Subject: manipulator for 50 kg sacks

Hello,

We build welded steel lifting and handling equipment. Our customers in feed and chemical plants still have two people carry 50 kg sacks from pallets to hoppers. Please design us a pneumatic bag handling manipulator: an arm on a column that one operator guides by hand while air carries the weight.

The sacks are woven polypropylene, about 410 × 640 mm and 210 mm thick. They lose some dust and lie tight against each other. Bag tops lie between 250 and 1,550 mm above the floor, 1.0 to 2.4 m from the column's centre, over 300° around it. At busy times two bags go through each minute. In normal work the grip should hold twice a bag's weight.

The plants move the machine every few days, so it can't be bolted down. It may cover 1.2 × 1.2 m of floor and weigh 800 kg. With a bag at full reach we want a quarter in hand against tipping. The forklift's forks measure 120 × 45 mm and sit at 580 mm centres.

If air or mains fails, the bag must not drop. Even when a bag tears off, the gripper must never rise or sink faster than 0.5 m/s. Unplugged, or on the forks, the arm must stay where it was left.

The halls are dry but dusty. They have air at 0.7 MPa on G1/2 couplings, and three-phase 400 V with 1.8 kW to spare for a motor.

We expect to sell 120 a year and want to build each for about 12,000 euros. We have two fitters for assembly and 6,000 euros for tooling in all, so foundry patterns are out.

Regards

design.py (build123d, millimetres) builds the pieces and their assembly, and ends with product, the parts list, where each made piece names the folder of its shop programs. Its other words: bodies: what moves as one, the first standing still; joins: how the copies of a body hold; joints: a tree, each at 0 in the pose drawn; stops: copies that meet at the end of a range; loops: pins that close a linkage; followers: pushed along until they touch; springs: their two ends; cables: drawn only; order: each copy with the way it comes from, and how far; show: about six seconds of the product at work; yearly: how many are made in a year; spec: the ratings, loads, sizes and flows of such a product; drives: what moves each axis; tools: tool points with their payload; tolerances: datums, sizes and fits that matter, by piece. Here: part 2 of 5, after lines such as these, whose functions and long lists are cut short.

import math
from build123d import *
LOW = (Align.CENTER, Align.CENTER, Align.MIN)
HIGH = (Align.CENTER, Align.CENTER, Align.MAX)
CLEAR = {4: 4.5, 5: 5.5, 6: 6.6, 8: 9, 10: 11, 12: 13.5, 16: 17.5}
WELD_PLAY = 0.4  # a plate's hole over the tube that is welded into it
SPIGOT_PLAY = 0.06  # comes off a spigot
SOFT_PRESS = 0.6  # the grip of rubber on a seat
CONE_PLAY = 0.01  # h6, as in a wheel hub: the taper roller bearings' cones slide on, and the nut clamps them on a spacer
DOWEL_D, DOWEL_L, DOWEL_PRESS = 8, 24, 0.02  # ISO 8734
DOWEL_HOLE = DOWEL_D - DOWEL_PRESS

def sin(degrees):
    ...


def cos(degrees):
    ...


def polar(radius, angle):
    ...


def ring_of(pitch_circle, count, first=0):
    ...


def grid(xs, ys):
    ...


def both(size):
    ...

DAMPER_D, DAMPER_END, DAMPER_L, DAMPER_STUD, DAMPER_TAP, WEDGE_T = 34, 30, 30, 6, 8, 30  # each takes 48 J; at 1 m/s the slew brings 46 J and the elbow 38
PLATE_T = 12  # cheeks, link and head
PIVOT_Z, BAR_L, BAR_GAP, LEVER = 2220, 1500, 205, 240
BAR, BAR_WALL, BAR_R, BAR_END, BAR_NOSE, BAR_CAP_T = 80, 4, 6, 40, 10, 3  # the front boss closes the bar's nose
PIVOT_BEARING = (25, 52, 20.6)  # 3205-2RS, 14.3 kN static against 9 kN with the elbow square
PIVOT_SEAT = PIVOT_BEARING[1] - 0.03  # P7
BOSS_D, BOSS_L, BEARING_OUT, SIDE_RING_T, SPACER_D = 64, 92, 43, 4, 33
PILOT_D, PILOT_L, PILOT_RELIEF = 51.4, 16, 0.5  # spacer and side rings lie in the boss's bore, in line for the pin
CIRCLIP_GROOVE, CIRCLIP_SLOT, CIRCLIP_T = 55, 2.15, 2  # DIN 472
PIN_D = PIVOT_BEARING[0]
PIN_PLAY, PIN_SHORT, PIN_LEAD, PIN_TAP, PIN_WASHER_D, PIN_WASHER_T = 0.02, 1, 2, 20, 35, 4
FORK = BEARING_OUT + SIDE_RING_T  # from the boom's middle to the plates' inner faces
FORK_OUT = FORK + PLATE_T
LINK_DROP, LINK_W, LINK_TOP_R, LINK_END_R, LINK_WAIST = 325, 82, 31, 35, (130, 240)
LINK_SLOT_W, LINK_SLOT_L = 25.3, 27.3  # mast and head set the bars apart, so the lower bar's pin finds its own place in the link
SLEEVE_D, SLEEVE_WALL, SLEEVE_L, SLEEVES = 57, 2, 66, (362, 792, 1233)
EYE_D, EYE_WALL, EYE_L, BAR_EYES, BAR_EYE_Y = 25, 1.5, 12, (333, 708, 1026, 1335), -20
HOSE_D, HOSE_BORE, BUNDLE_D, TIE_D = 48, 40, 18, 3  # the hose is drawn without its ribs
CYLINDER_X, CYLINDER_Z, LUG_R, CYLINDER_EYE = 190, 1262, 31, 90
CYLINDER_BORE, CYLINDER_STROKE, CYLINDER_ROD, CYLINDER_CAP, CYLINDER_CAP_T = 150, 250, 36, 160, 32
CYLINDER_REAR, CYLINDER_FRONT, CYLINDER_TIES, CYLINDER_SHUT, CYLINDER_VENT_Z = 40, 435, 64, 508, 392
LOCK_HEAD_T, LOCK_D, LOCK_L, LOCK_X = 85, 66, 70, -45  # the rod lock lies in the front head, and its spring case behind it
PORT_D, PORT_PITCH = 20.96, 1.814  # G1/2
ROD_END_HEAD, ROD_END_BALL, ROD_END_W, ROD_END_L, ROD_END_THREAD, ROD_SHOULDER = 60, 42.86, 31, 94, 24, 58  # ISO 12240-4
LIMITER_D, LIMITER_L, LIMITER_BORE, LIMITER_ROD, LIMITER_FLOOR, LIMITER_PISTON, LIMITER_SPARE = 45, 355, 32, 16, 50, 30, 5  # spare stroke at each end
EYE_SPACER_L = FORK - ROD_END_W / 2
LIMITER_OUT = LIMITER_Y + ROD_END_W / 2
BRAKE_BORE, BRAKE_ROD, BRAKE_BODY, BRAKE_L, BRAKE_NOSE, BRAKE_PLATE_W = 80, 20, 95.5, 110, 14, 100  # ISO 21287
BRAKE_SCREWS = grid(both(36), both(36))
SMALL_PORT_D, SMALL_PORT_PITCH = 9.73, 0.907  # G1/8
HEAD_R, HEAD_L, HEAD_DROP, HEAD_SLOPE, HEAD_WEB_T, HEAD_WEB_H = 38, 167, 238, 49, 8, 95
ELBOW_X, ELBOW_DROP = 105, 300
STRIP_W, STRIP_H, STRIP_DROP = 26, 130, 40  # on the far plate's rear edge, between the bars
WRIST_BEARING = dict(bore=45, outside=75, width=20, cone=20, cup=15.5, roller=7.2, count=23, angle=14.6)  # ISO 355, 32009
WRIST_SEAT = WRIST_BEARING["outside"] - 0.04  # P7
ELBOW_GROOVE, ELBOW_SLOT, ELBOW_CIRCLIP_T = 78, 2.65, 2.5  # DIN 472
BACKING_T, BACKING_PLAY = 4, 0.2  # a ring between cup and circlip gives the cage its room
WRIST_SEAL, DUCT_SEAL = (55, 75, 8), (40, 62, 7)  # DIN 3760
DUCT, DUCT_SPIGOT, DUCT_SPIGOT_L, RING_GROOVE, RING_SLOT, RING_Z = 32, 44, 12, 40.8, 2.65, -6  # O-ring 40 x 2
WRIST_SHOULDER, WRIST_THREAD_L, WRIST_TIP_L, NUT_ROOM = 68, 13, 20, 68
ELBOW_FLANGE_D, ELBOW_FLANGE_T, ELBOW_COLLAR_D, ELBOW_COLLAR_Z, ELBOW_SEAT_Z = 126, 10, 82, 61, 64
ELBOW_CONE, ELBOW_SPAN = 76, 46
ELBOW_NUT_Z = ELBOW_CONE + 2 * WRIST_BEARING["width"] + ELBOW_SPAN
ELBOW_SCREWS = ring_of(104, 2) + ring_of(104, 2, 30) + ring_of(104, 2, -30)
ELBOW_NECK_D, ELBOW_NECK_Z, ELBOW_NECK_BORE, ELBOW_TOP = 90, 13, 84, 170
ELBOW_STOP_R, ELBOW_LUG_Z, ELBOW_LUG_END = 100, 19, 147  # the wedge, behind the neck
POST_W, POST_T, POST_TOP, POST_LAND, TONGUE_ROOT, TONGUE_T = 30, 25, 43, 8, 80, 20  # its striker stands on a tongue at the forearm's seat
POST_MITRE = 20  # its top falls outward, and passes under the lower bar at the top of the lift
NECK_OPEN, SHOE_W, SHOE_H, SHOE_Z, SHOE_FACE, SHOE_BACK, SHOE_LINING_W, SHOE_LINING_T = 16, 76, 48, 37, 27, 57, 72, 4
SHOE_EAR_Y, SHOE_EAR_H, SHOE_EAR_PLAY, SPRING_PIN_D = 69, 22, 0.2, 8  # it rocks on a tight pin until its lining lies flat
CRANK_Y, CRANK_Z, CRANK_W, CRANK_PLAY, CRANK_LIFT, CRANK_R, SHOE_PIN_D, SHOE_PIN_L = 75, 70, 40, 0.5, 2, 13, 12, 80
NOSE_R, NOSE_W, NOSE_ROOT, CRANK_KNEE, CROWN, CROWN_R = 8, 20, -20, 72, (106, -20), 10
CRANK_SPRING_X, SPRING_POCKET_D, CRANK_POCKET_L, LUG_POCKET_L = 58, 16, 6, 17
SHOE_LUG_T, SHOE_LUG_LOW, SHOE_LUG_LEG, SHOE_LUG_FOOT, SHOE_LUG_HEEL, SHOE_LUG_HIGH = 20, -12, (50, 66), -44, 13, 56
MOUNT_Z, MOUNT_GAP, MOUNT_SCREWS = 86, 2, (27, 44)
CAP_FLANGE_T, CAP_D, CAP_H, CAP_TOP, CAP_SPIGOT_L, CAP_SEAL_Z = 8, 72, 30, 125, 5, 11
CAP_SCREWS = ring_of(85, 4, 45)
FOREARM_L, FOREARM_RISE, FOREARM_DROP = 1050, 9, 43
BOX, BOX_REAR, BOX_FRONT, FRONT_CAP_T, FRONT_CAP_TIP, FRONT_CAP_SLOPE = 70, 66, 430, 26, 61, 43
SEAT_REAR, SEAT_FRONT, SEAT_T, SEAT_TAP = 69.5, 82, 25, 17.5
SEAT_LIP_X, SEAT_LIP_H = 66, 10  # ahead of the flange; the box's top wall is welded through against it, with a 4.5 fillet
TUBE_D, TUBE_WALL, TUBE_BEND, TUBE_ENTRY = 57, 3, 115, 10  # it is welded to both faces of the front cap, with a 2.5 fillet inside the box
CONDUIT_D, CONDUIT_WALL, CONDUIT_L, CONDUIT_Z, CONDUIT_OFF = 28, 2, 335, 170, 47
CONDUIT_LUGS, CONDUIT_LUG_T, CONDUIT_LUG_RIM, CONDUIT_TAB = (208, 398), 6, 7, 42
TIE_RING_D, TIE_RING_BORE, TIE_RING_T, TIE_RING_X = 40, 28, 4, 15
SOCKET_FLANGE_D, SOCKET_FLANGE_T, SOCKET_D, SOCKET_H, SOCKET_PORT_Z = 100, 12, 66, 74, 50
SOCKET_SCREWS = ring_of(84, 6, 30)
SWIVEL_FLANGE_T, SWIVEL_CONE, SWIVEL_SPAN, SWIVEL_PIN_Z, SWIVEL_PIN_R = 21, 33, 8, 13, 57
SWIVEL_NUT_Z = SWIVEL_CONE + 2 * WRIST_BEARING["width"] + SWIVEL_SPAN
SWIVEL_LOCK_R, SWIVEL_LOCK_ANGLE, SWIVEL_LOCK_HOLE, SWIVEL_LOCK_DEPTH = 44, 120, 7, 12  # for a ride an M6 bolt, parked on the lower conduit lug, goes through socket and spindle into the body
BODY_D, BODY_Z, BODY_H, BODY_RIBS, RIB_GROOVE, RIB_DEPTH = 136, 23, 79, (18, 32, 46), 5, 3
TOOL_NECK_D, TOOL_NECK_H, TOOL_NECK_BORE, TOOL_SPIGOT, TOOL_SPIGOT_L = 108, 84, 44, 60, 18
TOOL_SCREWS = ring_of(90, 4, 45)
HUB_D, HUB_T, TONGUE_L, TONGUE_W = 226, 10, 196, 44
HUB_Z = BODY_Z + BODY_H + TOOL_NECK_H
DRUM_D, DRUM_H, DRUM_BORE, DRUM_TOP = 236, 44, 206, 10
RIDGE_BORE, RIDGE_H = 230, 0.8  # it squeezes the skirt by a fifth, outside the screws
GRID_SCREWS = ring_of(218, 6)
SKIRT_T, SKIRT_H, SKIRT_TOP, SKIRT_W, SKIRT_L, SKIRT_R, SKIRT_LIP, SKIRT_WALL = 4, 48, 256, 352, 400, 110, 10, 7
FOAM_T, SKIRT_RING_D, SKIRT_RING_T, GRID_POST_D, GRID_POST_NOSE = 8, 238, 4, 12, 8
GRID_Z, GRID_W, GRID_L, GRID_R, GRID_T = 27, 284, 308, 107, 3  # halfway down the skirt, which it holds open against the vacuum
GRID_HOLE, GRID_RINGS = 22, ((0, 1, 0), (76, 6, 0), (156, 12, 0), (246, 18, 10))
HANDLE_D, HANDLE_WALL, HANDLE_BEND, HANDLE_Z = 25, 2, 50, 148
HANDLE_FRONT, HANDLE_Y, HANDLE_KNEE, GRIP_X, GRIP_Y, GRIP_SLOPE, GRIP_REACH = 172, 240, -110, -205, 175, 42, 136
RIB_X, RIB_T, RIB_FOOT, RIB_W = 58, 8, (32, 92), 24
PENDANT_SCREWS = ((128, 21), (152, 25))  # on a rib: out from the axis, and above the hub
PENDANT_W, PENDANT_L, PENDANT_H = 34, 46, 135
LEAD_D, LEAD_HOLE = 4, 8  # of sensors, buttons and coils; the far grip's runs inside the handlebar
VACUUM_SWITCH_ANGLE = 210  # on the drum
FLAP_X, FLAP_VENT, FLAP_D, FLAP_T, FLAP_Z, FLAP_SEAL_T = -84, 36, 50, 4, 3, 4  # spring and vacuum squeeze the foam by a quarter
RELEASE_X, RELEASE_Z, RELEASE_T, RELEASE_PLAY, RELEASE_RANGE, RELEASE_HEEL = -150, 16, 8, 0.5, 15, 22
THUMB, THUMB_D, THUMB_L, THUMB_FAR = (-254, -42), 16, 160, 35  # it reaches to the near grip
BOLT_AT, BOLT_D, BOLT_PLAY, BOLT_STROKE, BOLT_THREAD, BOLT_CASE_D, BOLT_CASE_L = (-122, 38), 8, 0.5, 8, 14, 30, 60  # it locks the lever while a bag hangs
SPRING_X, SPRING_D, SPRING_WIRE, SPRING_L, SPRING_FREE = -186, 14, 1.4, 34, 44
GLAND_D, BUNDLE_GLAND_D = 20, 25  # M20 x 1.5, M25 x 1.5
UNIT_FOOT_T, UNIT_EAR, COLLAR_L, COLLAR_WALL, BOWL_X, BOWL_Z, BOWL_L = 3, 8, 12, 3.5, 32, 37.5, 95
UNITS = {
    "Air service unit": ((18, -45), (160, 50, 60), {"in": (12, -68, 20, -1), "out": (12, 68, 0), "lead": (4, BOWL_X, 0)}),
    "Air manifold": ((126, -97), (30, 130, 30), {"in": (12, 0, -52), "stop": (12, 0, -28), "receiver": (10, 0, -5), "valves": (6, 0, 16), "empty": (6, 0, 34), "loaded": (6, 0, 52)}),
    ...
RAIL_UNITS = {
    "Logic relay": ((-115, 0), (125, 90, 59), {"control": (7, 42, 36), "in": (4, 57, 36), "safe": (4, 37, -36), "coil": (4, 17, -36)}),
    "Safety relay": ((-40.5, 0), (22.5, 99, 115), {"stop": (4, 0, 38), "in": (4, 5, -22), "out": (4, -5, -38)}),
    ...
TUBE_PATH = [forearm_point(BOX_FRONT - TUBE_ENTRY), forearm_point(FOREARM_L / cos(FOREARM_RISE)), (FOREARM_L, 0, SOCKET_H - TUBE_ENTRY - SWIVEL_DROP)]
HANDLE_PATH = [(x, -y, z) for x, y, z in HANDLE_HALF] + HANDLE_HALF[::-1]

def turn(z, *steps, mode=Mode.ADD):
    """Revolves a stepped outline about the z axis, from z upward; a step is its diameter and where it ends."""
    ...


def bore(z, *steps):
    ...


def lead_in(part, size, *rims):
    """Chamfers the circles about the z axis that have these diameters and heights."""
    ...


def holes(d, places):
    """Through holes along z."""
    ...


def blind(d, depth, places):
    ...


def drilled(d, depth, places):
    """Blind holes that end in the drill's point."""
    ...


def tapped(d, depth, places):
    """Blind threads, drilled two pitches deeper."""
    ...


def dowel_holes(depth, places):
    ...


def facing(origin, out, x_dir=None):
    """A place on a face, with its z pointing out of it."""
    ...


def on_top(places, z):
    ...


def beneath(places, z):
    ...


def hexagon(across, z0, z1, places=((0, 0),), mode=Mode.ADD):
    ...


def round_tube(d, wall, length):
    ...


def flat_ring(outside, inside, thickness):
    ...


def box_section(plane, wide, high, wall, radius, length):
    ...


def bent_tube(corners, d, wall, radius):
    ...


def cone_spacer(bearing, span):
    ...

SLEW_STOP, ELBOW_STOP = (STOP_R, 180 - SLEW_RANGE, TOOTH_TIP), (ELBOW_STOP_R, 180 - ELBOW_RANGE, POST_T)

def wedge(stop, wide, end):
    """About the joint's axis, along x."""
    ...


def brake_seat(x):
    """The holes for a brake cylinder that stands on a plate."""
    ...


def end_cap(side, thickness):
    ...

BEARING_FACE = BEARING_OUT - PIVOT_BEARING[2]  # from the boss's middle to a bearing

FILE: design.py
def make_pivot_boss():
    seat = PIVOT_SEAT
    with BuildPart() as boss:
        turn(-BOSS_L / 2, (BOSS_D, BOSS_L / 2))
        bore(-BOSS_L / 2, (seat, -BEARING_FACE), (CIRCLIP_GROOVE, CIRCLIP_SLOT - BEARING_FACE), (seat, BEARING_FACE - CIRCLIP_SLOT), (CIRCLIP_GROOVE, BEARING_FACE), (seat, BOSS_L / 2))
        lead_in(boss, 0.8, *grid((BOSS_D, seat), both(BOSS_L / 2)))
    return boss.part


PIN_END, CYLINDER_PIN_END = FORK_OUT - PIN_SHORT / 2, (FORK_OUT + LIMITER_OUT - PIN_SHORT) / 2


def tapped_pin(end):
    with BuildPart() as pin:
        turn(-end, (PIN_D - PIN_PLAY, end))
        lead_in(pin, PIN_LEAD, *grid((PIN_D - PIN_PLAY,), both(end)))
        tapped(10, PIN_TAP, [Pos(0, 0, end), *beneath([(0, 0)], -end)])
    return pin.part


def make_pivot_pin():
    return tapped_pin(PIN_END)


def make_cylinder_pin():
    return tapped_pin(CYLINDER_PIN_END)


def spacer(length, *collar):
    with BuildPart() as sleeve:
        turn(0, *collar, (SPACER_D, length))
        bore(0, (PIN_D + 0.3, length))
        lead_in(sleeve, 0.5, *grid((SPACER_D, PIN_D + 0.3), (0, length)), *[(PILOT_D, z) for _, z in collar])
    return sleeve.part


def make_bearing_spacer():
    return spacer(2 * BEARING_FACE, (SPACER_D, BEARING_FACE - PILOT_L / 2), (PILOT_D, BEARING_FACE + PILOT_L / 2))


def make_eye_spacer():
    return spacer(EYE_SPACER_L)


def make_side_ring():
    """Its hub bears on the inner ring, and its rim closes the boss."""
    with BuildPart() as ring:
        turn(0, (PILOT_D, SIDE_RING_T - PILOT_RELIEF), (SPACER_D, SIDE_RING_T))
        bore(0, (PIN_D + 0.4, SIDE_RING_T))
    return ring.part


def make_pin_washer():
    return flat_ring(PIN_WASHER_D, CLEAR[10], PIN_WASHER_T)


LINK_PINS = [(0, 0), (0, -BAR_GAP), (0, -LINK_DROP)]


def make_link_plate():
    with BuildPart() as link:
        with BuildSketch():
            with BuildLine():
                CenterArc((0, 0), LINK_TOP_R, 0, 180)
                CenterArc((0, -LINK_DROP), LINK_END_R, 180, 180)
                for side in both(1):
                    Polyline((side * LINK_TOP_R, 0), *[(side * LINK_W / 2, -down) for down in LINK_WAIST], (side * LINK_END_R, -LINK_DROP))
            make_face()
            with Locations(LINK_PINS[1]):
                SlotOverall(LINK_SLOT_L, LINK_SLOT_W, rotation=90, mode=Mode.SUBTRACT)
        extrude(amount=PLATE_T)
        holes(PIN_D, LINK_PINS[::2])
    return link.part


def make_hose_sleeve():
    return round_tube(SLEEVE_D, SLEEVE_WALL, SLEEVE_L)


def make_cable_eye():
    return round_tube(EYE_D, EYE_WALL, EYE_L)


# Elbow head
def make_head_plate():
    def slope(x):
        return (HEAD_R - x * sin(HEAD_SLOPE)) / cos(HEAD_SLOPE)

    with BuildPart() as plate:
        with BuildSketch() as outline:
            Polygon((-HEAD_R, -HEAD_DROP), (HEAD_L, -HEAD_DROP), (HEAD_L, slope(HEAD_L)), (-HEAD_R, slope(-HEAD_R)), align=None)
            fillet(outline.vertices().sort_by(Axis.Y)[-1], HEAD_R)
            fillet(outline.vertices().group_by(Axis.Y)[0].sort_by(Axis.X)[0], 25)
            fillet(outline.vertices().group_by(Axis.X)[-1], 4)
        extrude(amount=PLATE_T)
        holes(PIN_D, LINK_PINS[:2])
    return plate.part


def make_head_web():
    with BuildPart() as web:
        Box(2 * FORK, HEAD_WEB_H, HEAD_WEB_T, align=(Align.CENTER, Align.MIN, Align.MIN))
    return web.part


def make_head_strip():
    with BuildPart() as strip:
        with BuildSketch() as outline:
            Rectangle(STRIP_W, STRIP_H, align=Align.MAX)
            fillet(outline.vertices().group_by(Axis.X)[0], 4)
        extrude(amount=PLATE_T)
    return strip.part


ELBOW_LOWER = ELBOW_CONE + WRIST_BEARING["width"]  # the cups' shoulders
ELBOW_UPPER = ELBOW_LOWER + ELBOW_SPAN
ELBOW_WAIST = ELBOW_DROP - HEAD_DROP
ELBOW_CLIPS = (ELBOW_LOWER + BACKING_T + ELBOW_CIRCLIP_T, ELBOW_UPPER - BACKING_T - ELBOW_CIRCLIP_T)  # the groove walls that the cups press them on
LUG_GAP = CRANK_W + 2 * CRANK_PLAY


def make_elbow_housing():
    seat, (lower, upper) = WRIST_SEAT, ELBOW_CLIPS
    with BuildPart() as housing:
        turn(ELBOW_NECK_Z, (ELBOW_NECK_D, ELBOW_WAIST), (2 * FORK, ELBOW_TOP))
        bore(ELBOW_NECK_Z, (ELBOW_NECK_BORE, ELBOW_SEAT_Z), (seat, lower - ELBOW_SLOT), (ELBOW_GROOVE, lower), (seat, upper), (ELBOW_GROOVE, upper + ELBOW_SLOT), (seat, ELBOW_TOP))
        lead_in(housing, 0.8, (ELBOW_NECK_D, ELBOW_NECK_Z), (ELBOW_NECK_BORE, ELBOW_NECK_Z), (seat, ELBOW_SEAT_Z), (seat, ELBOW_TOP))
        with Locations((0, NECK_OPEN, ELBOW_WAIST)):  # the neck is open behind, for the brake's shoe
            Box(2 * FORK, FORK, ELBOW_WAIST, align=(Align.CENTER, Align.MIN, Align.MAX), mode=Mode.SUBTRACT)
        tapped(5, 10, on_top(CAP_SCREWS, ELBOW_TOP))
    return housing.part


def make_backing_ring():
    return flat_ring(WRIST_BEARING["outside"] - BACKING_PLAY, WRIST_SHOULDER, BACKING_T)


LUG_POCKET = Pos(CRANK_Y + CRANK_SPRING_X, 0, WEDGE_T)


def make_elbow_lug():
    """The stop's wedge, which also seats the crank's spring."""
    with BuildPart() as lug:
        wedge(ELBOW_STOP, LUG_GAP, ELBOW_LUG_END)
        drilled(SPRING_POCKET_D, LUG_POCKET_L, [LUG_POCKET])
    return lug.part


SHOE_LUG_TOP = MOUNT_Z - CRANK_Z
SHOE_LUG_HOLES = [facing((out, SHOE_LUG_TOP, SHOE_LUG_T / 2), (0, 1, 0)) for out in MOUNT_SCREWS]


def make_shoe_lug():
    """Its heel is welded to the head plate, and its leg to the wedge; the brake's mount lies on its back."""
    root, (near, far), top = FORK_OUT - CRANK_Y, SHOE_LUG_LEG, SHOE_LUG_TOP
    with BuildPart() as lug:
        with BuildSketch():
            Polygon((root, ELBOW_WAIST - CRANK_Z), (root + 5, SHOE_LUG_LOW), (near, SHOE_LUG_LOW), (near, SHOE_LUG_FOOT), (far, SHOE_LUG_FOOT), (far, top),
                    (SHOE_LUG_HEEL, top), (SHOE_LUG_HEEL, top + PLATE_T), (root + PLATE_T, SHOE_LUG_HIGH), (root, SHOE_LUG_HIGH), align=None)
        extrude(amount=SHOE_LUG_T)
        holes(SHOE_PIN_D - DOWEL_PRESS, [(0, 0)])
        blind(10, top - SHOE_LUG_LOW, SHOE_LUG_HOLES)
    return lug.part


NOSE = (SHOE_EAR_Y - CRANK_Y, SHOE_Z - CRANK_Z)
CRANK_POCKET = facing((CRANK_SPRING_X, -CRANK_R, CRANK_W / 2), (0, -1, 0))


def crank_outline():
    (nose, low), (tail, drop) = NOSE, CROWN
    with BuildSketch() as outline:
        Polygon((nose - NOSE_R, low), (nose + NOSE_R, low), (CRANK_R - 3, -CRANK_R), (CRANK_KNEE, -CRANK_R), (tail, drop - CROWN_R), (tail - CROWN_R / 2, drop + CROWN_R / 2),
                (CRANK_SPRING_X, CRANK_R - 4), (0, CRANK_R), (-CRANK_R, 0), align=None)
        for centre, radius in (((0, 0), CRANK_R), (NOSE, NOSE_R), (CROWN, CROWN_R)):
            with Locations(centre):
                Circle(radius)
    return outline.sketch


def make_brake_crank():
    with BuildPart() as crank:
        extrude(crank_outline(), CRANK_W)
        with Locations(*[(NOSE[0], NOSE_ROOT, z) for z in (0, CRANK_W)]):  # the nose goes between the shoe's ears
            Box(CRANK_W, CRANK_W, CRANK_W - NOSE_W, align=(Align.CENTER, Align.MAX, Align.CENTER), mode=Mode.SUBTRACT)
        holes(SHOE_PIN_D + 0.1, [(0, 0)])
        holes(SPRING_PIN_D, [NOSE])
        drilled(SPRING_POCKET_D, CRANK_POCKET_L, [CRANK_POCKET])
    return crank.part


SHOE_EAR_GAP, SHOE_EAR_END, SHOE_BED = NOSE_W + 2 * SHOE_EAR_PLAY, SHOE_EAR_Y + NOSE_R, ELBOW_COLLAR_D / 2 + SHOE_LINING_T
SHOE_HOLE = facing((CRANK_W / 2, SHOE_EAR_Y, 0), (1, 0, 0))


def make_brake_shoe():
    """About the elbow's axis, as it lies on the collar."""
    with BuildPart() as shoe:
        with BuildSketch():
            with Locations((0, SHOE_FACE)):
                Rectangle(SHOE_W, SHOE_BACK - SHOE_FACE, align=(Align.CENTER, Align.MIN))
            Circle(SHOE_BED, mode=Mode.SUBTRACT)
        extrude(amount=SHOE_H / 2, both=True)
        with Locations((0, SHOE_BACK, 0)):
            for wide, mode in ((CRANK_W, Mode.ADD), (SHOE_EAR_GAP, Mode.SUBTRACT)):
                Box(wide, SHOE_EAR_END - SHOE_BACK, SHOE_EAR_H, align=(Align.CENTER, Align.MIN, Align.CENTER), mode=mode)
        blind(DOWEL_HOLE, CRANK_W, [SHOE_HOLE])
    return shoe.part


def make_shoe_lining():
    with BuildPart() as lining:
        with BuildSketch():
            Circle(SHOE_BED)
            Circle(ELBOW_COLLAR_D / 2, mode=Mode.SUBTRACT)
            Rectangle(SHOE_LINING_W, SHOE_BACK, align=(Align.CENTER, Align.MIN), mode=Mode.INTERSECT)
        extrude(amount=SHOE_H / 2, both=True)
    return lining.part


MOUNT_HOLES = grid([out - CROWN[0] for out in MOUNT_SCREWS], both((LUG_GAP + SHOE_LUG_T) / 2))


def make_brake_mount():
    """From the cylinder's axis."""
    root = SHOE_LUG_HEEL + MOUNT_GAP - CROWN[0]
    with BuildPart() as mount:
        with BuildSketch():
            with Locations((root, 0)):
                RectangleRounded(BRAKE_PLATE_W / 2 - root, BRAKE_PLATE_W, 6, align=(Align.MIN, Align.CENTER))
        extrude(amount=PLATE_T)
        brake_seat(0)
        holes(CLEAR[10], MOUNT_HOLES)
    return mount.part


def hollow_spindle(part, collars, cone, nut):
    """A spindle that carries the vacuum: spigot with O-ring groove, collars, seal track, bearing seat, thread and sealed tip."""
    seat, spigot, thread_end = WRIST_BEARING["bore"], DUCT_SPIGOT - SPIGOT_PLAY, nut + WRIST_THREAD_L
    tip = thread_end + WRIST_TIP_L
    turn(-DUCT_SPIGOT_L, (spigot, RING_Z - RING_SLOT / 2), (RING_GROOVE, RING_Z + RING_SLOT / 2), (spigot, 0), *collars,
         (WRIST_SEAL[0], cone), (seat - CONE_PLAY, nut - 3), (seat - 2.4, nut + 1), (seat, thread_end), (DUCT_SEAL[0], tip))
    bore(-DUCT_SPIGOT_L, (DUCT, tip))
    lead_in(part, 1, (spigot, -DUCT_SPIGOT_L), (WRIST_SEAL[0], cone), (seat, thread_end), (DUCT_SEAL[0], tip))
    lead_in(part, 0.5, *collars, (collars[0][0], 0))


def make_elbow_spindle():
    with BuildPart() as spindle:
        hollow_spindle(spindle, [(ELBOW_FLANGE_D, ELBOW_FLANGE_T), (ELBOW_COLLAR_D, ELBOW_COLLAR_Z)], ELBOW_CONE, ELBOW_NUT_Z)
        with Locations(*on_top(ELBOW_SCREWS, ELBOW_FLANGE_T)):
            CounterSinkHole(CLEAR[8] / 2, 8.96, ELBOW_FLANGE_T, 90)
    return spindle.part


def make_elbow_spacer():
    return cone_spacer(WRIST_BEARING, ELBOW_SPAN)


CAP_SPIGOT = WRIST_SEAT - SPIGOT_PLAY


def make_hose_cap():
    flange = 2 * FORK - 0.5
    with BuildPart() as cap:
        turn(-CAP_SPIGOT_L, (CAP_SPIGOT, 0), (flange, CAP_FLANGE_T), (CAP_D, CAP_H), (HOSE_BORE, CAP_TOP))
        bore(-CAP_SPIGOT_L, (NUT_ROOM, CAP_FLANGE_T - 1), (DUCT_SEAL[1], CAP_SEAL_Z + DUCT_SEAL[2]), (TOOL_NECK_BORE, CAP_H - 3), (DUCT, CAP_TOP))
        lead_in(cap, 0.8, (CAP_SPIGOT, -CAP_SPIGOT_L), (DUCT_SEAL[1], CAP_FLANGE_T - 1))
        lead_in(cap, 2, (HOSE_BORE, CAP_TOP))
        lead_in(cap, 7, (CAP_D, CAP_H))
        holes(CLEAR[5], CAP_SCREWS)
    return cap.part


# Forearm
FOREARM_AXIS = Pos(0, 0, -FOREARM_DROP) * Rot(0, -FOREARM_RISE, 0)


def make_forearm_box():
    with BuildPart() as box:
        box_section(Plane.YZ.offset(-BOX_REAR), BOX, BOX, BAR_WALL, BAR_R, BOX_REAR + BOX_FRONT)
        with Locations(FOREARM_AXIS.inverse() * Pos(SEAT_FRONT, 0, -SEAT_T)):  # a level notch for the seat
            Box(2 * BOX + SEAT_FRONT, 2 * BOX, BOX, align=(Align.MAX, Align.CENTER, Align.MIN), mode=Mode.SUBTRACT)
    return box.part


def make_forearm_seat():
    with BuildPart() as seat:
        with Locations((-SEAT_REAR, 0, 0)):
            Box(SEAT_REAR + SEAT_FRONT, BOX, SEAT_T, align=(Align.MIN, Align.CENTER, Align.MAX))
        with Locations((SEAT_LIP_X, 0, 0)):
            Box(SEAT_FRONT - SEAT_LIP_X, BOX, SEAT_LIP_H, align=(Align.MIN, Align.CENTER, Align.MIN))
        bore(-SEAT_T, (DUCT_SPIGOT, 0))
        lead_in(seat, 1, (DUCT_SPIGOT, 0))
        tapped(8, SEAT_TAP, on_top(ELBOW_SCREWS, 0))
    return seat.part


POST_H = POST_TOP + SEAT_T - TONGUE_T


def make_stop_tongue():
    """From the elbow's axis, along x."""
    tip = POST_T / 2 + POST_LAND
    right = [(BOX / 2, -TONGUE_ROOT / 2), (ELBOW_STOP_R + POST_W / 2 + POST_LAND, -tip)]
    with BuildPart() as tongue:
        with BuildSketch() as outline:
            Polygon(*right, *[(x, -y) for x, y in right[::-1]], align=None)
            fillet(outline.vertices().group_by(Axis.X)[-1], 6)
        extrude(amount=TONGUE_T)
    return tongue.part


def make_stop_post():
    half = POST_W / 2
    fall = half * math.tan(math.radians(POST_MITRE))
    with BuildPart() as post:
        with BuildSketch(Plane.XZ):
            Polygon((-half, 0), (half, 0), (half, POST_H - fall), (-half, POST_H + fall), align=None)
        extrude(amount=POST_T / 2, both=True)
    return post.part


def make_rear_cap():
    return end_cap(BOX, BAR_CAP_T)


def make_front_cap():
    """It blends the square box into the round tube."""
    with BuildPart() as cap:
        add(end_cap(BOX, FRONT_CAP_T))
        Cone(FRONT_CAP_TIP / 2 + FRONT_CAP_T * math.tan(math.radians(FRONT_CAP_SLOPE)), FRONT_CAP_TIP / 2, FRONT_CAP_T, align=LOW, mode=Mode.INTERSECT)
        bore(0, (TUBE_D + WELD_PLAY, FRONT_CAP_T))
    return cap.part


def make_forearm_tube():
    return bent_tube(TUBE_PATH, TUBE_D, TUBE_WALL, TUBE_BEND)


def make_conduit():
    return round_tube(CONDUIT_D, CONDUIT_WALL, CONDUIT_L)


def make_conduit_lug():
    with BuildPart() as lug:
        with BuildSketch():
            Circle(TUBE_D / 2 + CONDUIT_LUG_RIM)
            with Locations((CONDUIT_OFF, 0)):
                Circle(CONDUIT_D / 2 + CONDUIT_LUG_RIM)
            SlotCenterPoint((-CONDUIT_TAB / 2, 0), (-CONDUIT_TAB, 0), 18)
        extrude(amount=CONDUIT_LUG_T)
        holes(TUBE_D + WELD_PLAY, [(0, 0)])
        holes(CONDUIT_D + WELD_PLAY, [(CONDUIT_OFF, 0)])
        holes(6, [(-CONDUIT_TAB, 0)])
    return lug.part


def make_tie_ring():
    return flat_ring(TIE_RING_D, TIE_RING_BORE, TIE_RING_T)


SOCKET_PORT = facing((*polar(SOCKET_D / 2, -30), SOCKET_PORT_Z), (*polar(1, -30), 0))


def make_tube_socket():
    with BuildPart() as socket:
        turn(0, (SOCKET_FLANGE_D, SOCKET_FLANGE_T), (SOCKET_D, SOCKET_H))
        bore(0, (DUCT_SPIGOT, SOCKET_H - TUBE_ENTRY), (TUBE_D + WELD_PLAY, SOCKET_H))
        lead_in(socket, 1, (DUCT_SPIGOT, 0), (SOCKET_FLANGE_D, SOCKET_FLANGE_T), (SOCKET_D, SOCKET_H))
        holes(CLEAR[6], [*SOCKET_SCREWS, polar(SWIVEL_LOCK_R, SWIVEL_LOCK_ANGLE)])
        blind(8, SOCKET_D / 4, [SOCKET_PORT])  # for a test gauge
    return socket.part


# Swivel and gripper; the turned pieces are built with z pointing down
SWIVEL_PIN = facing((-SOCKET_FLANGE_D / 2, 0, SWIVEL_PIN_Z), (-1, 0, 0))
SWIVEL_LOWER = SWIVEL_CONE + WRIST_BEARING["width"] - BODY_Z  # the cups' shoulders in the body
SWIVEL_UPPER = SWIVEL_LOWER + SWIVEL_SPAN


def make_swivel_spindle():
    with BuildPart() as spindle:
        hollow_spindle(spindle, [(SOCKET_FLANGE_D, SWIVEL_FLANGE_T)], SWIVEL_CONE, SWIVEL_NUT_Z)
        tapped(6, 15, beneath(SOCKET_SCREWS, 0))
        holes(6, [polar(SWIVEL_LOCK_R, -SWIVEL_LOCK_ANGLE)])
        dowel_holes(DOWEL_L / 2, [SWIVEL_PIN])
    return spindle.part


def make_swivel_spacer():
    return cone_spacer(WRIST_BEARING, SWIVEL_SPAN)


def make_swivel_body():
    seat = WRIST_SEAT
    ribs = [step for z in BODY_RIBS for step in ((BODY_D, z), (BODY_D - 2 * RIB_DEPTH, z + RIB_GROOVE))]
    with BuildPart() as body:
        turn(0, *ribs, (BODY_D, BODY_H))
        bore(0, (seat, SWIVEL_LOWER), (WRIST_SHOULDER, SWIVEL_UPPER), (seat, BODY_H))
        lead_in(body, 1, *grid((BODY_D, seat), (0, BODY_H)))
        tapped(8, 19, on_top(TOOL_SCREWS, BODY_H))
        dowel_holes(DOWEL_L / 2, beneath([(SWIVEL_PIN_R, 0)], 0))
        drilled(SWIVEL_LOCK_HOLE, SWIVEL_LOCK_DEPTH, beneath(ring_of(2 * SWIVEL_LOCK_R, 12), 0))
    return body.part


def make_tool_neck():
    spigot, end = TOOL_SPIGOT - SPIGOT_PLAY, TOOL_NECK_H + TOOL_SPIGOT_L
    with BuildPart() as neck:
        turn(-CAP_SPIGOT_L, (CAP_SPIGOT, 0), (TOOL_NECK_D, TOOL_NECK_H), (spigot, end))
        bore(-CAP_SPIGOT_L, (DUCT_SEAL[1], DUCT_SEAL[2] + 1), (TOOL_NECK_BORE, end))
        lead_in(neck, 0.8, (CAP_SPIGOT, -CAP_SPIGOT_L), (DUCT_SEAL[1], -CAP_SPIGOT_L), (TOOL_NECK_D, 0), (TOOL_NECK_D, TOOL_NECK_H), (spigot, end))
        holes(CLEAR[8], TOOL_SCREWS)
    return neck.part


DRUM_PORT, DRUM_SWITCH = [facing((*polar(DRUM_D / 2, angle), DRUM_H / 2), (*polar(1, angle), 0), (0, 0, -1)) for angle in (128, VACUUM_SWITCH_ANGLE)]


def make_suction_drum():
    with BuildPart() as drum:
        turn(0, (DRUM_D, DRUM_H + RIDGE_H))
        bore(0, (TOOL_SPIGOT, DRUM_TOP), (DRUM_BORE, DRUM_H), (RIDGE_BORE, DRUM_H + RIDGE_H))
        lead_in(drum, 1, (DRUM_D, 0), (TOOL_SPIGOT, 0), (DRUM_BORE, DRUM_H))
        lead_in(drum, 0.4, (DRUM_D, DRUM_H + RIDGE_H))
        holes(CLEAR[8], TOOL_SCREWS)
        holes(FLAP_VENT, [(FLAP_X, 0)])
        tapped(5, 12, on_top(GRID_SCREWS, DRUM_H))
        blind(8, DRUM_D - DRUM_BORE, [DRUM_PORT])  # for a test gauge
        blind(SMALL_PORT_D, DRUM_D - DRUM_BORE, [DRUM_SWITCH])
    return drum.part


def skirt_outline(inset, top):
    if top:
        return RectangleRounded(SKIRT_TOP - 2 * inset, SKIRT_TOP - 2 * inset, SKIRT_TOP / 2 - inset - 3)
    return RectangleRounded(SKIRT_W - 2 * inset, SKIRT_L - 2 * inset, SKIRT_R - inset)


def skirt_room():
    """What the skirt encloses, below its flange."""
    with BuildPart() as room:
        with BuildSketch(Plane.XY.offset(SKIRT_T)):
            skirt_outline(SKIRT_WALL - 2, True)
        with BuildSketch(Plane.XY.offset(SKIRT_H)):
            skirt_outline(SKIRT_LIP + SKIRT_WALL - 2, False)
        loft(ruled=True)
        turn(0, (DRUM_BORE, SKIRT_T))
    return room.part


def skirt_form():
    """The skirt and all that it encloses."""
    with BuildPart() as form:
        with BuildSketch():
            skirt_outline(0, True)
        with BuildSketch(Plane.XY.offset(SKIRT_H - SKIRT_T)):
            skirt_outline(SKIRT_LIP, False)
        loft(ruled=True)
        with BuildSketch(Plane.XY.offset(SKIRT_H - SKIRT_T)):
            skirt_outline(0, False)
        extrude(amount=SKIRT_T)
    return form.part


def make_suction_skirt():
    with BuildPart() as skirt:
        add(skirt_form())
        add(skirt_room(), mode=Mode.SUBTRACT)
        blind(GRID_POST_NOSE, SKIRT_T, on_top(GRID_SCREWS, SKIRT_T))
    return skirt.part


def make_foam_rim():
    with BuildPart() as rim:
        with BuildSketch():
            RectangleRounded(SKIRT_W - 6, SKIRT_L - 6, SKIRT_R - 3)
            inset = SKIRT_LIP + SKIRT_WALL
            RectangleRounded(SKIRT_W - 2 * inset, SKIRT_L - 2 * inset, SKIRT_R - inset, mode=Mode.SUBTRACT)
        extrude(amount=FOAM_T)
    return rim.part


def make_skirt_ring():
    with BuildPart() as ring:
        add(flat_ring(SKIRT_RING_D, DRUM_BORE - 4, SKIRT_RING_T))
        holes(GRID_POST_NOSE + 0.6, GRID_SCREWS)
    return ring.part

def make_grid_post():
    """Its nose passes ring and skirt, and lands on the drum."""
    with BuildPart() as post:
        turn(0, (GRID_POST_NOSE, SKIRT_T + SKIRT_RING_T), (GRID_POST_D, GRID_Z))
        bore(0, (CLEAR[5], GRID_Z))
        lead_in(post, 0.3, (GRID_POST_NOSE, 0), (GRID_POST_D, GRID_Z))
    return post.part


def make_bag_grid():
    with BuildPart() as stop:
        with BuildSketch():
            RectangleRounded(GRID_W, GRID_L, GRID_R)
        extrude(amount=GRID_T)
        holes(GRID_HOLE, [at for ring in GRID_RINGS for at in ring_of(*ring)])
        holes(CLEAR[5], GRID_SCREWS)
    return stop.part


def make_handle_hub():
    with BuildPart() as hub:
        with BuildSketch() as outline:
            Circle(HUB_D / 2)
            Rectangle(TONGUE_L, TONGUE_W, align=(Align.MAX, Align.CENTER))
            fillet(outline.vertices().filter_by(lambda v: v.X < 0), 6)
        extrude(amount=HUB_T)
        holes(TOOL_SPIGOT + WELD_PLAY, [(0, 0)])
        holes(FLAP_VENT, [(FLAP_X, 0)])
        holes(CLEAR[8], TOOL_SCREWS)
        holes(6, [(SPRING_X, 0)])
    return hub.part


def make_handle_rib():
    (heel, toe), high = RIB_FOOT, HUB_Z - HANDLE_Z
    with BuildPart() as rib:
        with BuildSketch():
            Polygon((heel, 0), (toe, 0), (HANDLE_Y - 2, high - HANDLE_D / 2 - 4), (HANDLE_Y - 2, high + 9), (HANDLE_Y - 2 * RIB_W, high + 9), (heel, RIB_W), align=None)
            with Locations((HANDLE_Y, high)):
                Circle(HANDLE_D / 2, mode=Mode.SUBTRACT)
        extrude(amount=RIB_T)
        holes(CLEAR[5], PENDANT_SCREWS)
    return rib.part


HANDLE_OUTLET = facing((RIB_X - RIB_T / 2 - PENDANT_W / 2, HANDLE_D / 2 - HANDLE_Y, 0), (0, 1, 0))


def make_handlebar():
    with BuildPart() as bar:
        add(bent_tube(HANDLE_PATH, HANDLE_D, HANDLE_WALL, HANDLE_BEND))
        blind(LEAD_HOLE, HANDLE_D / 2, [HANDLE_OUTLET])
    return bar.part


def make_lever_lug():
    with BuildPart() as lug:
        with BuildSketch():
            Circle(12)
            Rectangle(24, RELEASE_Z, align=(Align.CENTER, Align.MAX))
        extrude(amount=RELEASE_T)
        holes(DOWEL_HOLE, [(0, 0)])
    return lug.part


BOLT_HOLE = (BOLT_AT[0] - RELEASE_X, BOLT_AT[1] - RELEASE_Z)


def make_lock_lug():
    """The lever's far lug, which also carries the bolt."""
    with BuildPart() as lug:
        with BuildSketch():
            Polygon((-12, -RELEASE_Z), (BOLT_HOLE[0] + 8, -RELEASE_Z), (BOLT_HOLE[0] + 8, BOLT_HOLE[1]), BOLT_HOLE, (0, 12), (-12, 0), align=None)
            with Locations((0, 0), BOLT_HOLE):
                Circle(12)
        extrude(amount=RELEASE_T)
        holes(DOWEL_HOLE, [(0, 0)])
        holes(BOLT_THREAD, [BOLT_HOLE])
    return lug.part


def make_release_lever():
    flap = FLAP_Z + FLAP_T
    heel = RELEASE_Z - (RELEASE_Z - RELEASE_HEEL * sin(RELEASE_RANGE)) / cos(RELEASE_RANGE)  # it lands on the hub when the flap is open
    heel_x, (thumb_x, thumb_z) = RELEASE_X - RELEASE_HEEL, THUMB
    with BuildPart() as lever:
        with BuildSketch() as outline:
            Polygon((FLAP_X + 14, flap), (FLAP_X + 14, 26), (FLAP_X - 22, 52), (SPRING_X - 14, 62), (thumb_x - 8, thumb_z + 6), (thumb_x + 8, thumb_z - 6),
                    (SPRING_X - 12, SPRING_L), (heel_x, SPRING_L), (heel_x, heel), (RELEASE_X + 14, heel), (RELEASE_X + 30, 24), (FLAP_X - 14, 24), (FLAP_X - 14, flap), align=None)
            fillet(outline.vertices().sort_by(Axis.Y)[-2:], 20)
            with Locations(THUMB):
                Circle(THUMB_D - 1)
            with Locations((SPRING_X, SPRING_L)):
                Rectangle(6, 16)  # a peg for the spring
        extrude(amount=RELEASE_T)
        holes(DOWEL_D + 0.1, [(RELEASE_X, RELEASE_Z)])
        holes(BOLT_D + BOLT_PLAY, [BOLT_AT])
        holes(THUMB_D + WELD_PLAY, [THUMB])
    return lever.part


def make_thumb_bar():
    with BuildPart() as bar:
        turn(-THUMB_L / 2, (THUMB_D, THUMB_L / 2))
        lead_in(bar, 2, *grid((THUMB_D,), both(THUMB_L / 2)))
    return bar.part


def make_vent_flap():
    with BuildPart() as flap:
        turn(0, (FLAP_D, FLAP_T))
    return flap.part


def make_flap_seal():
    with BuildPart() as seal:
        turn(0, (FLAP_D, FLAP_SEAL_T))
    return seal.part


def make_lever_spring():
    return round_tube(SPRING_D, SPRING_WIRE, SPRING_L)


# Standard parts
SOCKET_HEAD = {4: (7, 3), 5: (8.5, 4), 6: (10, 5), 8: (13, 6), 10: (16, 8)}  # ISO 4762: head, key
BUTTON_HEAD = {4: (7.6, 2.2, 2.5), 5: (9.5, 2.75, 3), 10: (17.5, 5.5, 6)}  # ISO 7380: head, height, key
HEX_HEAD = {6: (10, 4), 12: (18, 7.5), 16: (24, 10), 20: (30, 12.5)}  # ISO 4017: across flats, height
WASHER = {12: (24, 13, 2.5), 16: (30, 17, 3)}  # ISO 7089
RUBBER_WASHER = (9, 4.2, 1)


def make_socket_screw(d, length):
    head, key = SOCKET_HEAD[d]
    with BuildPart() as screw:
        turn(-length, (d, 0), (head, d))
        lead_in(screw, 0.6, (d, -length), (head, d))
        hexagon(key, d * 0.45, d, mode=Mode.SUBTRACT)
    return screw.part


def make_button_screw(d, length):
    head, high, key = BUTTON_HEAD[d]
    with BuildPart() as screw:
        with BuildSketch(Plane.XZ):
            with BuildLine():
                Polyline((key * 0.6, high), (0, high), (0, -length), (d / 2 - 0.5, -length), (d / 2, 0.5 - length), (d / 2, 0), (head / 2, 0), (head / 2, high * 0.15))
                RadiusArc((head / 2, high * 0.15), (key * 0.6, high), -head * 0.6)
            make_face()
        revolve(axis=Axis.Z)
        hexagon(key, high * 0.4, high, mode=Mode.SUBTRACT)
    return screw.part


def make_countersunk_screw(d, length):
    with BuildPart() as screw:
        turn(-length, (d, 0))
        lead_in(screw, 1, (d, -length))
        Cone(d / 2, 1.12 * d, 0.62 * d, align=HIGH)
        hexagon(0.6 * d, -0.44 * d, 0, mode=Mode.SUBTRACT)
    return screw.part


def chamfered_hexagon(across, high):
    turn(0, (across / cos(30), high))
    with BuildSketch(Plane.XZ) as corners:
        Polygon((across / 2, high), (across, high - across / 2 * math.tan(math.radians(30))), (across, high), align=None)
    revolve(corners.sketch, Axis.Z, mode=Mode.SUBTRACT)
    hexagon(across - 0.02, 0, high, mode=Mode.INTERSECT)


def make_hex_bolt(d, length):
    with BuildPart() as bolt:
        chamfered_hexagon(*HEX_HEAD[d])
        turn(-length, (d, 0))
        lead_in(bolt, 0.6, (d, -length))
    return bolt.part


def make_nut(d, across, high):
    with BuildPart() as nut:
        chamfered_hexagon(across, high)
        bore(0, (d, high))
    return nut.part


def make_pin(d, z0, z1):
    with BuildPart() as pin:
        turn(z0, (d, z1))
        lead_in(pin, 0.8, (d, z0), (d, z1))
    return pin.part


SPRING_PIN_L, SPRING_PIN_WALL, SPRING_PIN_CHAMFER, SPRING_PIN_SLOT = CRANK_W, 1.5, 1.8, 0.96  # ISO 8752, fitted


def make_spring_pin_pin():
    with BuildPart() as pin:
        with Locations((0, 0, -SPRING_PIN_L / 2)):
            Cylinder(SPRING_PIN_D / 2, SPRING_PIN_L)
            chamfer(pin.edges().filter_by(GeomType.CIRCLE), SPRING_PIN_CHAMFER, 0.5 * SPRING_PIN_WALL)
            Cylinder(SPRING_PIN_D / 2 - SPRING_PIN_WALL, SPRING_PIN_L, mode=Mode.SUBTRACT)
        with Locations((0, -SPRING_PIN_D / 2, -SPRING_PIN_L / 2)):
            Box(SPRING_PIN_SLOT, SPRING_PIN_D, SPRING_PIN_L, mode=Mode.SUBTRACT)
    return pin.part


def make_lock_nut():
    """ISO 7040, M8."""
    with BuildPart() as nut:
        chamfered_hexagon(13, 6.8)
        with Locations((0, 0, 6.8)):
            Cone(6.1, 5.2, 2.4, align=LOW)
        bore(0, (8, 9.2))
    return nut.part


def make_clinch_nut():
    with BuildPart() as nut:
        turn(-0.9, (5.4, 0), (7.9, 2))
        bore(-0.9, (4, 2))
    return nut.part


def make_o_ring():
    with BuildPart() as ring:
        Torus(21, 1)
    return ring.part


def make_circlip(groove, thickness):
    outer = groove / 2
    with BuildPart() as ring:
        with BuildSketch():
            Circle(outer)
            with Locations((0, -0.9)):
                Circle(outer - 3.8, mode=Mode.SUBTRACT)
            with Locations(*grid(both(6.5), (3.9 - outer,))):
                Circle(3)
                Circle(1.25, mode=Mode.SUBTRACT)
            Rectangle(7.6, 2 * outer, align=(Align.CENTER, Align.MAX), mode=Mode.SUBTRACT)
        extrude(amount=thickness)
    return ring.part


def bearing_ring(inside, outside, broken):
    wide = PIVOT_BEARING[2]
    with BuildPart() as ring:
        turn(0, (outside, wide))
        bore(0, (inside, wide))
        lead_in(ring, 0.5, (broken, 0), (broken, wide))
    return ring.part


def make_pivot_bearing_inner():
    return bearing_ring(PIN_D, 33.6, PIN_D)


def make_pivot_bearing_outer():
    return bearing_ring(34.1, PIVOT_BEARING[1], PIVOT_BEARING[1])


def roller_cone(size):
    """The rollers' lean, their distance from the point where all cones meet, and that point's height."""
    radius, lean = (size["bore"] + size["outside"]) / 4, size["angle"]
    for _ in range(8):
        lean = size["angle"] - math.degrees(math.atan(size["roller"] / 2 * sin(lean) / radius))
    reach = radius / sin(lean)
    return lean, reach, size["width"] - 0.53 * size["cone"] - reach * cos(lean)


def make_taper_cup(size):
    slope, apex = math.tan(math.radians(size["angle"])), roller_cone(size)[2]
    with BuildPart() as cup:
        turn(0, (size["outside"], size["cup"]))
        lead_in(cup, 1, (size["outside"], 0))
        Cone(0.04 - apex * slope, 0.04 + (size["cup"] - apex) * slope, size["cup"], align=LOW, mode=Mode.SUBTRACT)
    return cup.part


def make_taper_cone(size):
    (lean, reach, apex), wide, back, roller, inside = roller_cone(size), size["cone"], size["width"], size["roller"], size["bore"] / 2
    taper, slope = math.tan(math.radians(size["angle"] - lean)), math.tan(math.radians(2 * lean - size["angle"]))
    low, high, long = back - 0.87 * wide, back - 0.19 * wide, 0.68 * wide
    r_low, r_high = (low - apex) * slope + 0.05, (high - apex) * slope + 0.05
    with BuildPart() as cone:
        with BuildSketch(Plane.XZ):  # the raceway lies between two ribs
            Polygon((inside, back - wide), (r_low + 0.12 * roller, back - wide), (r_low + 0.12 * roller, low), (r_low, low), (r_high, high),
                    (r_high + 0.35 * roller, high), (r_high + 0.35 * roller, back), (inside + 1, back), (inside, back - 1), align=None)
        revolve(axis=Axis.Z)
        with Locations(*[Rot(0, 0, 360 * k / size["count"]) * Pos(0, 0, apex) * Rot(0, lean, 0) * Pos(0, 0, reach) for k in range(size["count"])]):
            Cone((reach - long / 2) * taper, (reach + long / 2) * taper, long)
    return cone.part


def make_lip_seal(shaft, outside, wide):
    r, room = shaft / 2, (outside - shaft) / 2
    case = [(0.93, 0), (1, 0.1), (1, 0.9), (0.93, 1), (0.76, 1), (0.72, 0.95), (0.72, 0.28)]
    lip = [(0.3, 0.28), (0.25, 0.42), (0.4, 0.6), (0.36, 0.88), (0.23, 0.95), (0, 0.74), (0, 0.7), (0.2, 0.28), (0.22, 0)]
    with BuildPart() as seal:
        with BuildSketch(Plane.XZ):
            Polygon(*[(r + a * room, b * wide) for a, b in case], *[(r + a * wide, b * wide) for a, b in lip], align=None)
        revolve(axis=Axis.Z)
    return seal.part


def make_shaft_nut(d, outside, high):
    with BuildPart() as nut:
        turn(0, (outside, high))
        bore(0, (d, high))
        lead_in(nut, 3, (outside, 0))
        with PolarLocations(outside / 2, 4):
            Box(6, 7, high, align=LOW, mode=Mode.SUBTRACT)
        hexagon(2.5, high - 2, high, [polar((d + outside) / 4, 45)], Mode.SUBTRACT)  # its locking screw
    return nut.part


def make_grease_nipple():
    with BuildPart() as nipple:
        with BuildSketch(Plane.XZ):
            Polygon((1.25, -5.5), (3.4, -5.5), (4, -4.9), (4, 0), (3, 3), (2.45, 4.4), (2.45, 5.8), (3.25, 6.8), (3.25, 7.9), (1.6, 10.5), (0, 10.5), (0, 3), (1.25, 3), align=None)
        revolve(axis=Axis.Z)
        with BuildSketch():
            RegularPolygon(4.5, 6, major_radius=False, rotation=30)
            Circle(1.25, mode=Mode.SUBTRACT)
        extrude(amount=3)
    return nipple.part


def make_test_plug():
    with BuildPart() as plug:
        turn(-8, (8, 0), (12, 3))
        hexagon(4, -2, 3, mode=Mode.SUBTRACT)
    return plug.part


# Cylinders
BORE_LOW, BORE_HIGH = CYLINDER_REAR + CYLINDER_CAP_T, CYLINDER_FRONT - LOCK_HEAD_T
CYLINDER_PORTS = [facing((0, -CYLINDER_CAP / 2, z), (0, -1, 0), (1, 0, 0)) for z in (BORE_LOW - CYLINDER_CAP_T / 2, CYLINDER_VENT_Z)]
LOCK_CASE = facing((LOCK_X, CYLINDER_CAP / 2, BORE_HIGH + LOCK_HEAD_T / 2), (0, 1, 0), (1, 0, 0))
LOCK_PORT = LOCK_CASE * facing((-LOCK_D / 2, 0, LOCK_L / 2), (-1, 0, 0))


def make_lift_cylinder_body():
    low, high, ties = BORE_LOW, BORE_HIGH, grid(both(CYLINDER_TIES), both(CYLINDER_TIES))
    with BuildPart() as body:
        for z, thickness in ((CYLINDER_REAR, CYLINDER_CAP_T), (high, LOCK_HEAD_T)):
            with BuildSketch(Plane.XY.offset(z)):
                RectangleRounded(CYLINDER_CAP, CYLINDER_CAP, 10)
            extrude(amount=thickness)
        with Locations(LOCK_CASE):
            Cylinder(LOCK_D / 2, LOCK_L, align=LOW)
        with Locations(LOCK_PORT):
            Cylinder(9, 8, align=HIGH)
        blind(SMALL_PORT_D, 8, [LOCK_PORT])
        turn(low, (CYLINDER_BORE + 8, high), (CYLINDER_ROD + 24, CYLINDER_FRONT + 8))
        with Locations(*on_top(ties, CYLINDER_REAR)):
            Cylinder(6, CYLINDER_FRONT - CYLINDER_REAR + 12, align=LOW)
        hexagon(18, CYLINDER_FRONT, CYLINDER_FRONT + 10, ties)
        with BuildSketch(Plane.XZ):  # the eye at its foot
            Circle(LUG_R - 3)
            Rectangle(2 * LUG_R - 6, CYLINDER_REAR, align=(Align.CENTER, Align.MIN))
            Circle(PIN_D / 2 + 0.02, mode=Mode.SUBTRACT)
        extrude(amount=CYLINDER_EYE / 2, both=True)
        bore(low, (CYLINDER_BORE, high), (CYLINDER_ROD + 0.1, CYLINDER_FRONT + 8))
        blind(PORT_D, 14, CYLINDER_PORTS)
        blind(12, 36, CYLINDER_PORTS)
        with Locations((0, 30 - CYLINDER_CAP / 2, CYLINDER_VENT_Z)):  # from the ports into the bore
            Cylinder(6, CYLINDER_VENT_Z - low + CYLINDER_CAP_T / 2, align=HIGH, mode=Mode.SUBTRACT)
    return body.part


def make_lift_cylinder_rod():
    """From the rod eye's centre."""
    bottom, top = BORE_LOW - CYLINDER_SHUT, BORE_HIGH - CYLINDER_SHUT - CYLINDER_STROKE
    piston, land = CYLINDER_BORE - 0.1, CYLINDER_BORE - 20
    with BuildPart() as rod:
        turn(bottom, (piston, bottom + 10), (land, top - 10), (piston, top), (CYLINDER_ROD, -ROD_SHOULDER))
        lead_in(rod, 1, (CYLINDER_ROD, -ROD_SHOULDER))
        blind(ROD_END_THREAD, 42, [Pos(0, 0, -ROD_SHOULDER)])
    return rod.part


def make_rod_end_body():
    with BuildPart() as body:
        Cylinder(ROD_END_HEAD / 2, 22, rotation=(90, 0, 0))
        fillet(body.edges().filter_by(GeomType.CIRCLE), 3)
        turn(-ROD_END_L, (ROD_END_THREAD, -37), (27, -25))
        lead_in(body, 1.4, (ROD_END_THREAD, -ROD_END_L))
        Sphere(ROD_END_BALL / 2 + 0.03, mode=Mode.SUBTRACT)
    return body.part


def make_rod_end_ball():
    with BuildPart() as ball:
        Sphere(ROD_END_BALL / 2)
        Box(ROD_END_BALL + 2, ROD_END_W, ROD_END_BALL + 2, mode=Mode.INTERSECT)
        Cylinder(PIN_D / 2, ROD_END_W, rotation=(90, 0, 0), mode=Mode.SUBTRACT)
    return ball.part


def limiter_eye():
    Cylinder(ROD_END_HEAD / 2, 22, rotation=(90, 0, 0))
    Sphere(ROD_END_BALL / 2 + 0.03, mode=Mode.SUBTRACT)


def make_limiter_body():
    """From its foot eye's centre; its oil valves aren't drawn"""
    top = LIMITER_FLOOR + LIMITER_PISTON + CYLINDER_STROKE + 2 * LIMITER_SPARE
    with BuildPart() as body:
        turn(25, (20, 40), (LIMITER_D, LIMITER_L))
        lead_in(body, 2, *grid((LIMITER_D,), (40, LIMITER_L)))
        limiter_eye()
        bore(LIMITER_FLOOR, (LIMITER_BORE, top), (LIMITER_ROD + 0.1, LIMITER_L))
    return body.part


def make_limiter_rod():
    """From its eye's centre."""
    bottom = LIMITER_FLOOR + LIMITER_SPARE - CYLINDER_SHUT
    with BuildPart() as rod:
        turn(bottom, (LIMITER_BORE - 0.1, bottom + LIMITER_PISTON), (LIMITER_ROD, -55), (20, -25))
        limiter_eye()
    return rod.part


BRAKE_PORT = facing((0, BRAKE_BODY / 2, 9), (0, 1, 0))


def make_brake_cylinder_body():
    """Two chambers in tandem; the springs lie above the second piston."""
    with BuildPart() as body:
        with BuildSketch():
            RectangleRounded(BRAKE_BODY, BRAKE_BODY, 8)
            with Locations((BRAKE_BODY / 2, 0), (-BRAKE_BODY / 2, 0)):
                Rectangle(7, 5.2, mode=Mode.SUBTRACT)
        extrude(amount=BRAKE_L)
        blind(10, 16, beneath(BRAKE_SCREWS, 0))
        bore(0, (BRAKE_ROD + 0.1, 18), (BRAKE_BORE, 36), (BRAKE_ROD + 0.1, 46), (BRAKE_BORE, BRAKE_L - 8))
        blind(SMALL_PORT_D, 8, [BRAKE_PORT])
        blind(4, 18, [BRAKE_PORT])
        blind(4, 11, [Pos(0, BRAKE_BODY / 2 - 16, 18)])
        blind(3, 10, [facing((0, BRAKE_BODY / 2, BRAKE_L - 20), (0, 1, 0))])  # breather
    return body.part


def make_brake_cylinder_rod():
    with BuildPart() as rod:
        turn(-BRAKE_NOSE, (BRAKE_ROD, 24), (BRAKE_BORE - 0.1, 36), (BRAKE_ROD, 52), (BRAKE_BORE - 0.1, 64))
        bore(-BRAKE_NOSE, (12, 22 - BRAKE_NOSE))
    return rod.part


# Fittings and valves
def make_brake_fitting():
    with BuildPart() as fitting:
        turn(-6, (SMALL_PORT_D, 0), (12, 15))
        hexagon(13, 0, 5)
        bore(-6, (4, 0), (6.2, 15))
    return fitting.part


def make_exhaust_silencer():
    with BuildPart() as silencer:
        turn(-10, (PORT_D, 0), (22, 34))
        hexagon(24, 0, 7)
        with Locations(facing((0, 0, 22), (0, -1, 0))):
            Cylinder(9, 30, align=LOW)
            with Locations((0, 0, 30)):
                Cylinder(11, 48, align=LOW)
        bore(-10, (12, 24))
    return silencer.part


def make_lock_valve():
    with BuildPart() as valve:
        turn(-10, (PORT_D, 0), (28, 32), (14, 44))
        with Locations(facing((0, 0, 16), (-1, 0, 0))):
            Cylinder(10, 36, align=LOW)
            Cylinder(6.1, 36, align=LOW, mode=Mode.SUBTRACT)
        bore(-10, (12, 20))
        blind(6.2, 10, [Pos(0, 0, 44)])
    return valve.part


def make_cable_gland(d, cable):
    with BuildPart() as gland:
        turn(-9, (d, 0), (d + 3, 28))
        fillet(gland.edges().filter_by(GeomType.CIRCLE).sort_by(Axis.Z)[-1], 4)
        hexagon(d + 4, 0, 6)
        hexagon(d + 4, 8, 18)
        bore(-9, (cable, 28))
    return gland.part


BUSH_RIM, BUSH_L = 3, 14


def make_bush(tube, wall, cable, length=BUSH_L):
    """A soft bush that lines a tube, or its mouth."""
    with BuildPart() as bush:
        turn(-length, (tube - 2 * wall + SOFT_PRESS, 0), (tube - 0.5, BUSH_RIM))
        bore(-length, (cable + 1, BUSH_RIM))
        lead_in(bush, 1, (cable + 1, BUSH_RIM), (tube - 0.5, BUSH_RIM))
    return bush.part


LUG_T, LOCK_WASHER_T, LUG_BARREL = 0.8, 1, facing((18, 0, 2.5), (1, 0, 0))


def make_earth_lug():
    with BuildPart() as lug:
        with BuildSketch():
            Circle(4.75)
            Rectangle(12, 4, align=(Align.MIN, Align.CENTER))
            Circle(2.65, mode=Mode.SUBTRACT)
        extrude(amount=LUG_T)
        with Locations(LUG_BARREL):
            Cylinder(2.4, 10, align=HIGH)
        blind(3.1, 8, [LUG_BARREL])
    return lug.part


def make_bulkhead(tube):
    with BuildPart() as union:
        turn(-10, (GLAND_D, 0), (19, 36), (tube + 4, 66))
        hexagon(24, 0, 7)
        bore(-10, (tube + 0.2, 66))
    return union.part


def make_air_inlet():
    with BuildPart() as inlet:
        turn(-20, (GLAND_D, 0), (20, 64), (12, 84))
        hexagon(25, 0, 48)
        with Locations((12, 0, 26)):  # the shut-off handle
            Box(16, 8, 28, align=(Align.MIN, Align.CENTER, Align.CENTER))
        bore(-20, (12.2, 0), (9, 84))
    return inlet.part


def make_mains_inlet():
    with BuildPart() as inlet:
        turn(-14, (GLAND_D, 0), (30, 6), (26, 34))
        bore(-14, (11, -4))
        bore(16, (21, 34))
        with Locations(*on_top(ring_of(12, 5), 16)):
            Cylinder(1, 12, align=LOW)
    return inlet.part


def make_hose_cuff(length):
    return flat_ring(HOSE_D + 1, HOSE_BORE - SOFT_PRESS, length)


def make_hose_clamp():
    with BuildPart() as clamp:
        turn(-5, (HOSE_D + 2.6, 5))
        with Locations((0, HOSE_D / 2 + 5, 0)):
            Cylinder(4.5, 22, rotation=(0, 90, 0))
        bore(-5, (HOSE_D + 1 - SOFT_PRESS, 5))
    return clamp.part


# Units on the backplate, each on its bracket and with its push-in fittings and plugs
def port_place(name, key):
    """A port's mouth, on its unit."""
    if name in RAIL_UNITS:
        _, (_, _, deep), ports = RAIL_UNITS[name]
        return Pos(*ports[key][1:], deep)
    _, (_, high, deep), ports = UNITS[name]
    _, x, y, *side = ports[key]
    return facing((x, side[0] * (high / 2 + COLLAR_L), y), (0, side[0], 0)) if side else Pos(x, y, deep + COLLAR_L)


def unit_body(name):
    _, (wide, high, deep), ports = UNITS[name]
    Box(24, high + 4 * UNIT_EAR - 2, UNIT_FOOT_T, align=LOW)
    holes(CLEAR[4], grid((0,), both(high / 2 + UNIT_EAR)))
    with BuildSketch() as case:
        RectangleRounded(wide, high, 1)
    extrude(case.sketch, deep)
    for key, (d, *_) in ports.items():
        with Locations(port_place(name, key)):
            Cylinder(d / 2 + COLLAR_WALL, COLLAR_L, align=HIGH)
        blind(d + 0.2, COLLAR_L - 2, [port_place(name, key)])
    return wide, high, deep


def plain_unit(name):
    with BuildPart() as unit:
        unit_body(name)
    return unit.part


def make_solenoid_valves():
    with BuildPart() as valves:
        wide, high, deep = unit_body("Solenoid valves")
        with Locations((0, 22)):
            with GridLocations(16, 0, 6, 1):  # coils
                Box(14, 44, deep + 6, align=LOW)
    return valves.part


def make_regulator():
    with BuildPart() as regulator:
        wide, high, deep = unit_body("Empty regulator")
        turn(deep, (28, deep + 30), (8, deep + 38), (28, deep + 50))  # bonnet and setting knob
    return regulator.part


def make_relay_valve():
    with BuildPart() as valve:
        wide, high, deep = unit_body("Relay valve")
        with Locations(facing((-22, -high / 2, 30), (0, -1, 0))):  # exhaust throttle with silencer
            Cylinder(10, 36, align=LOW)
    return valve.part
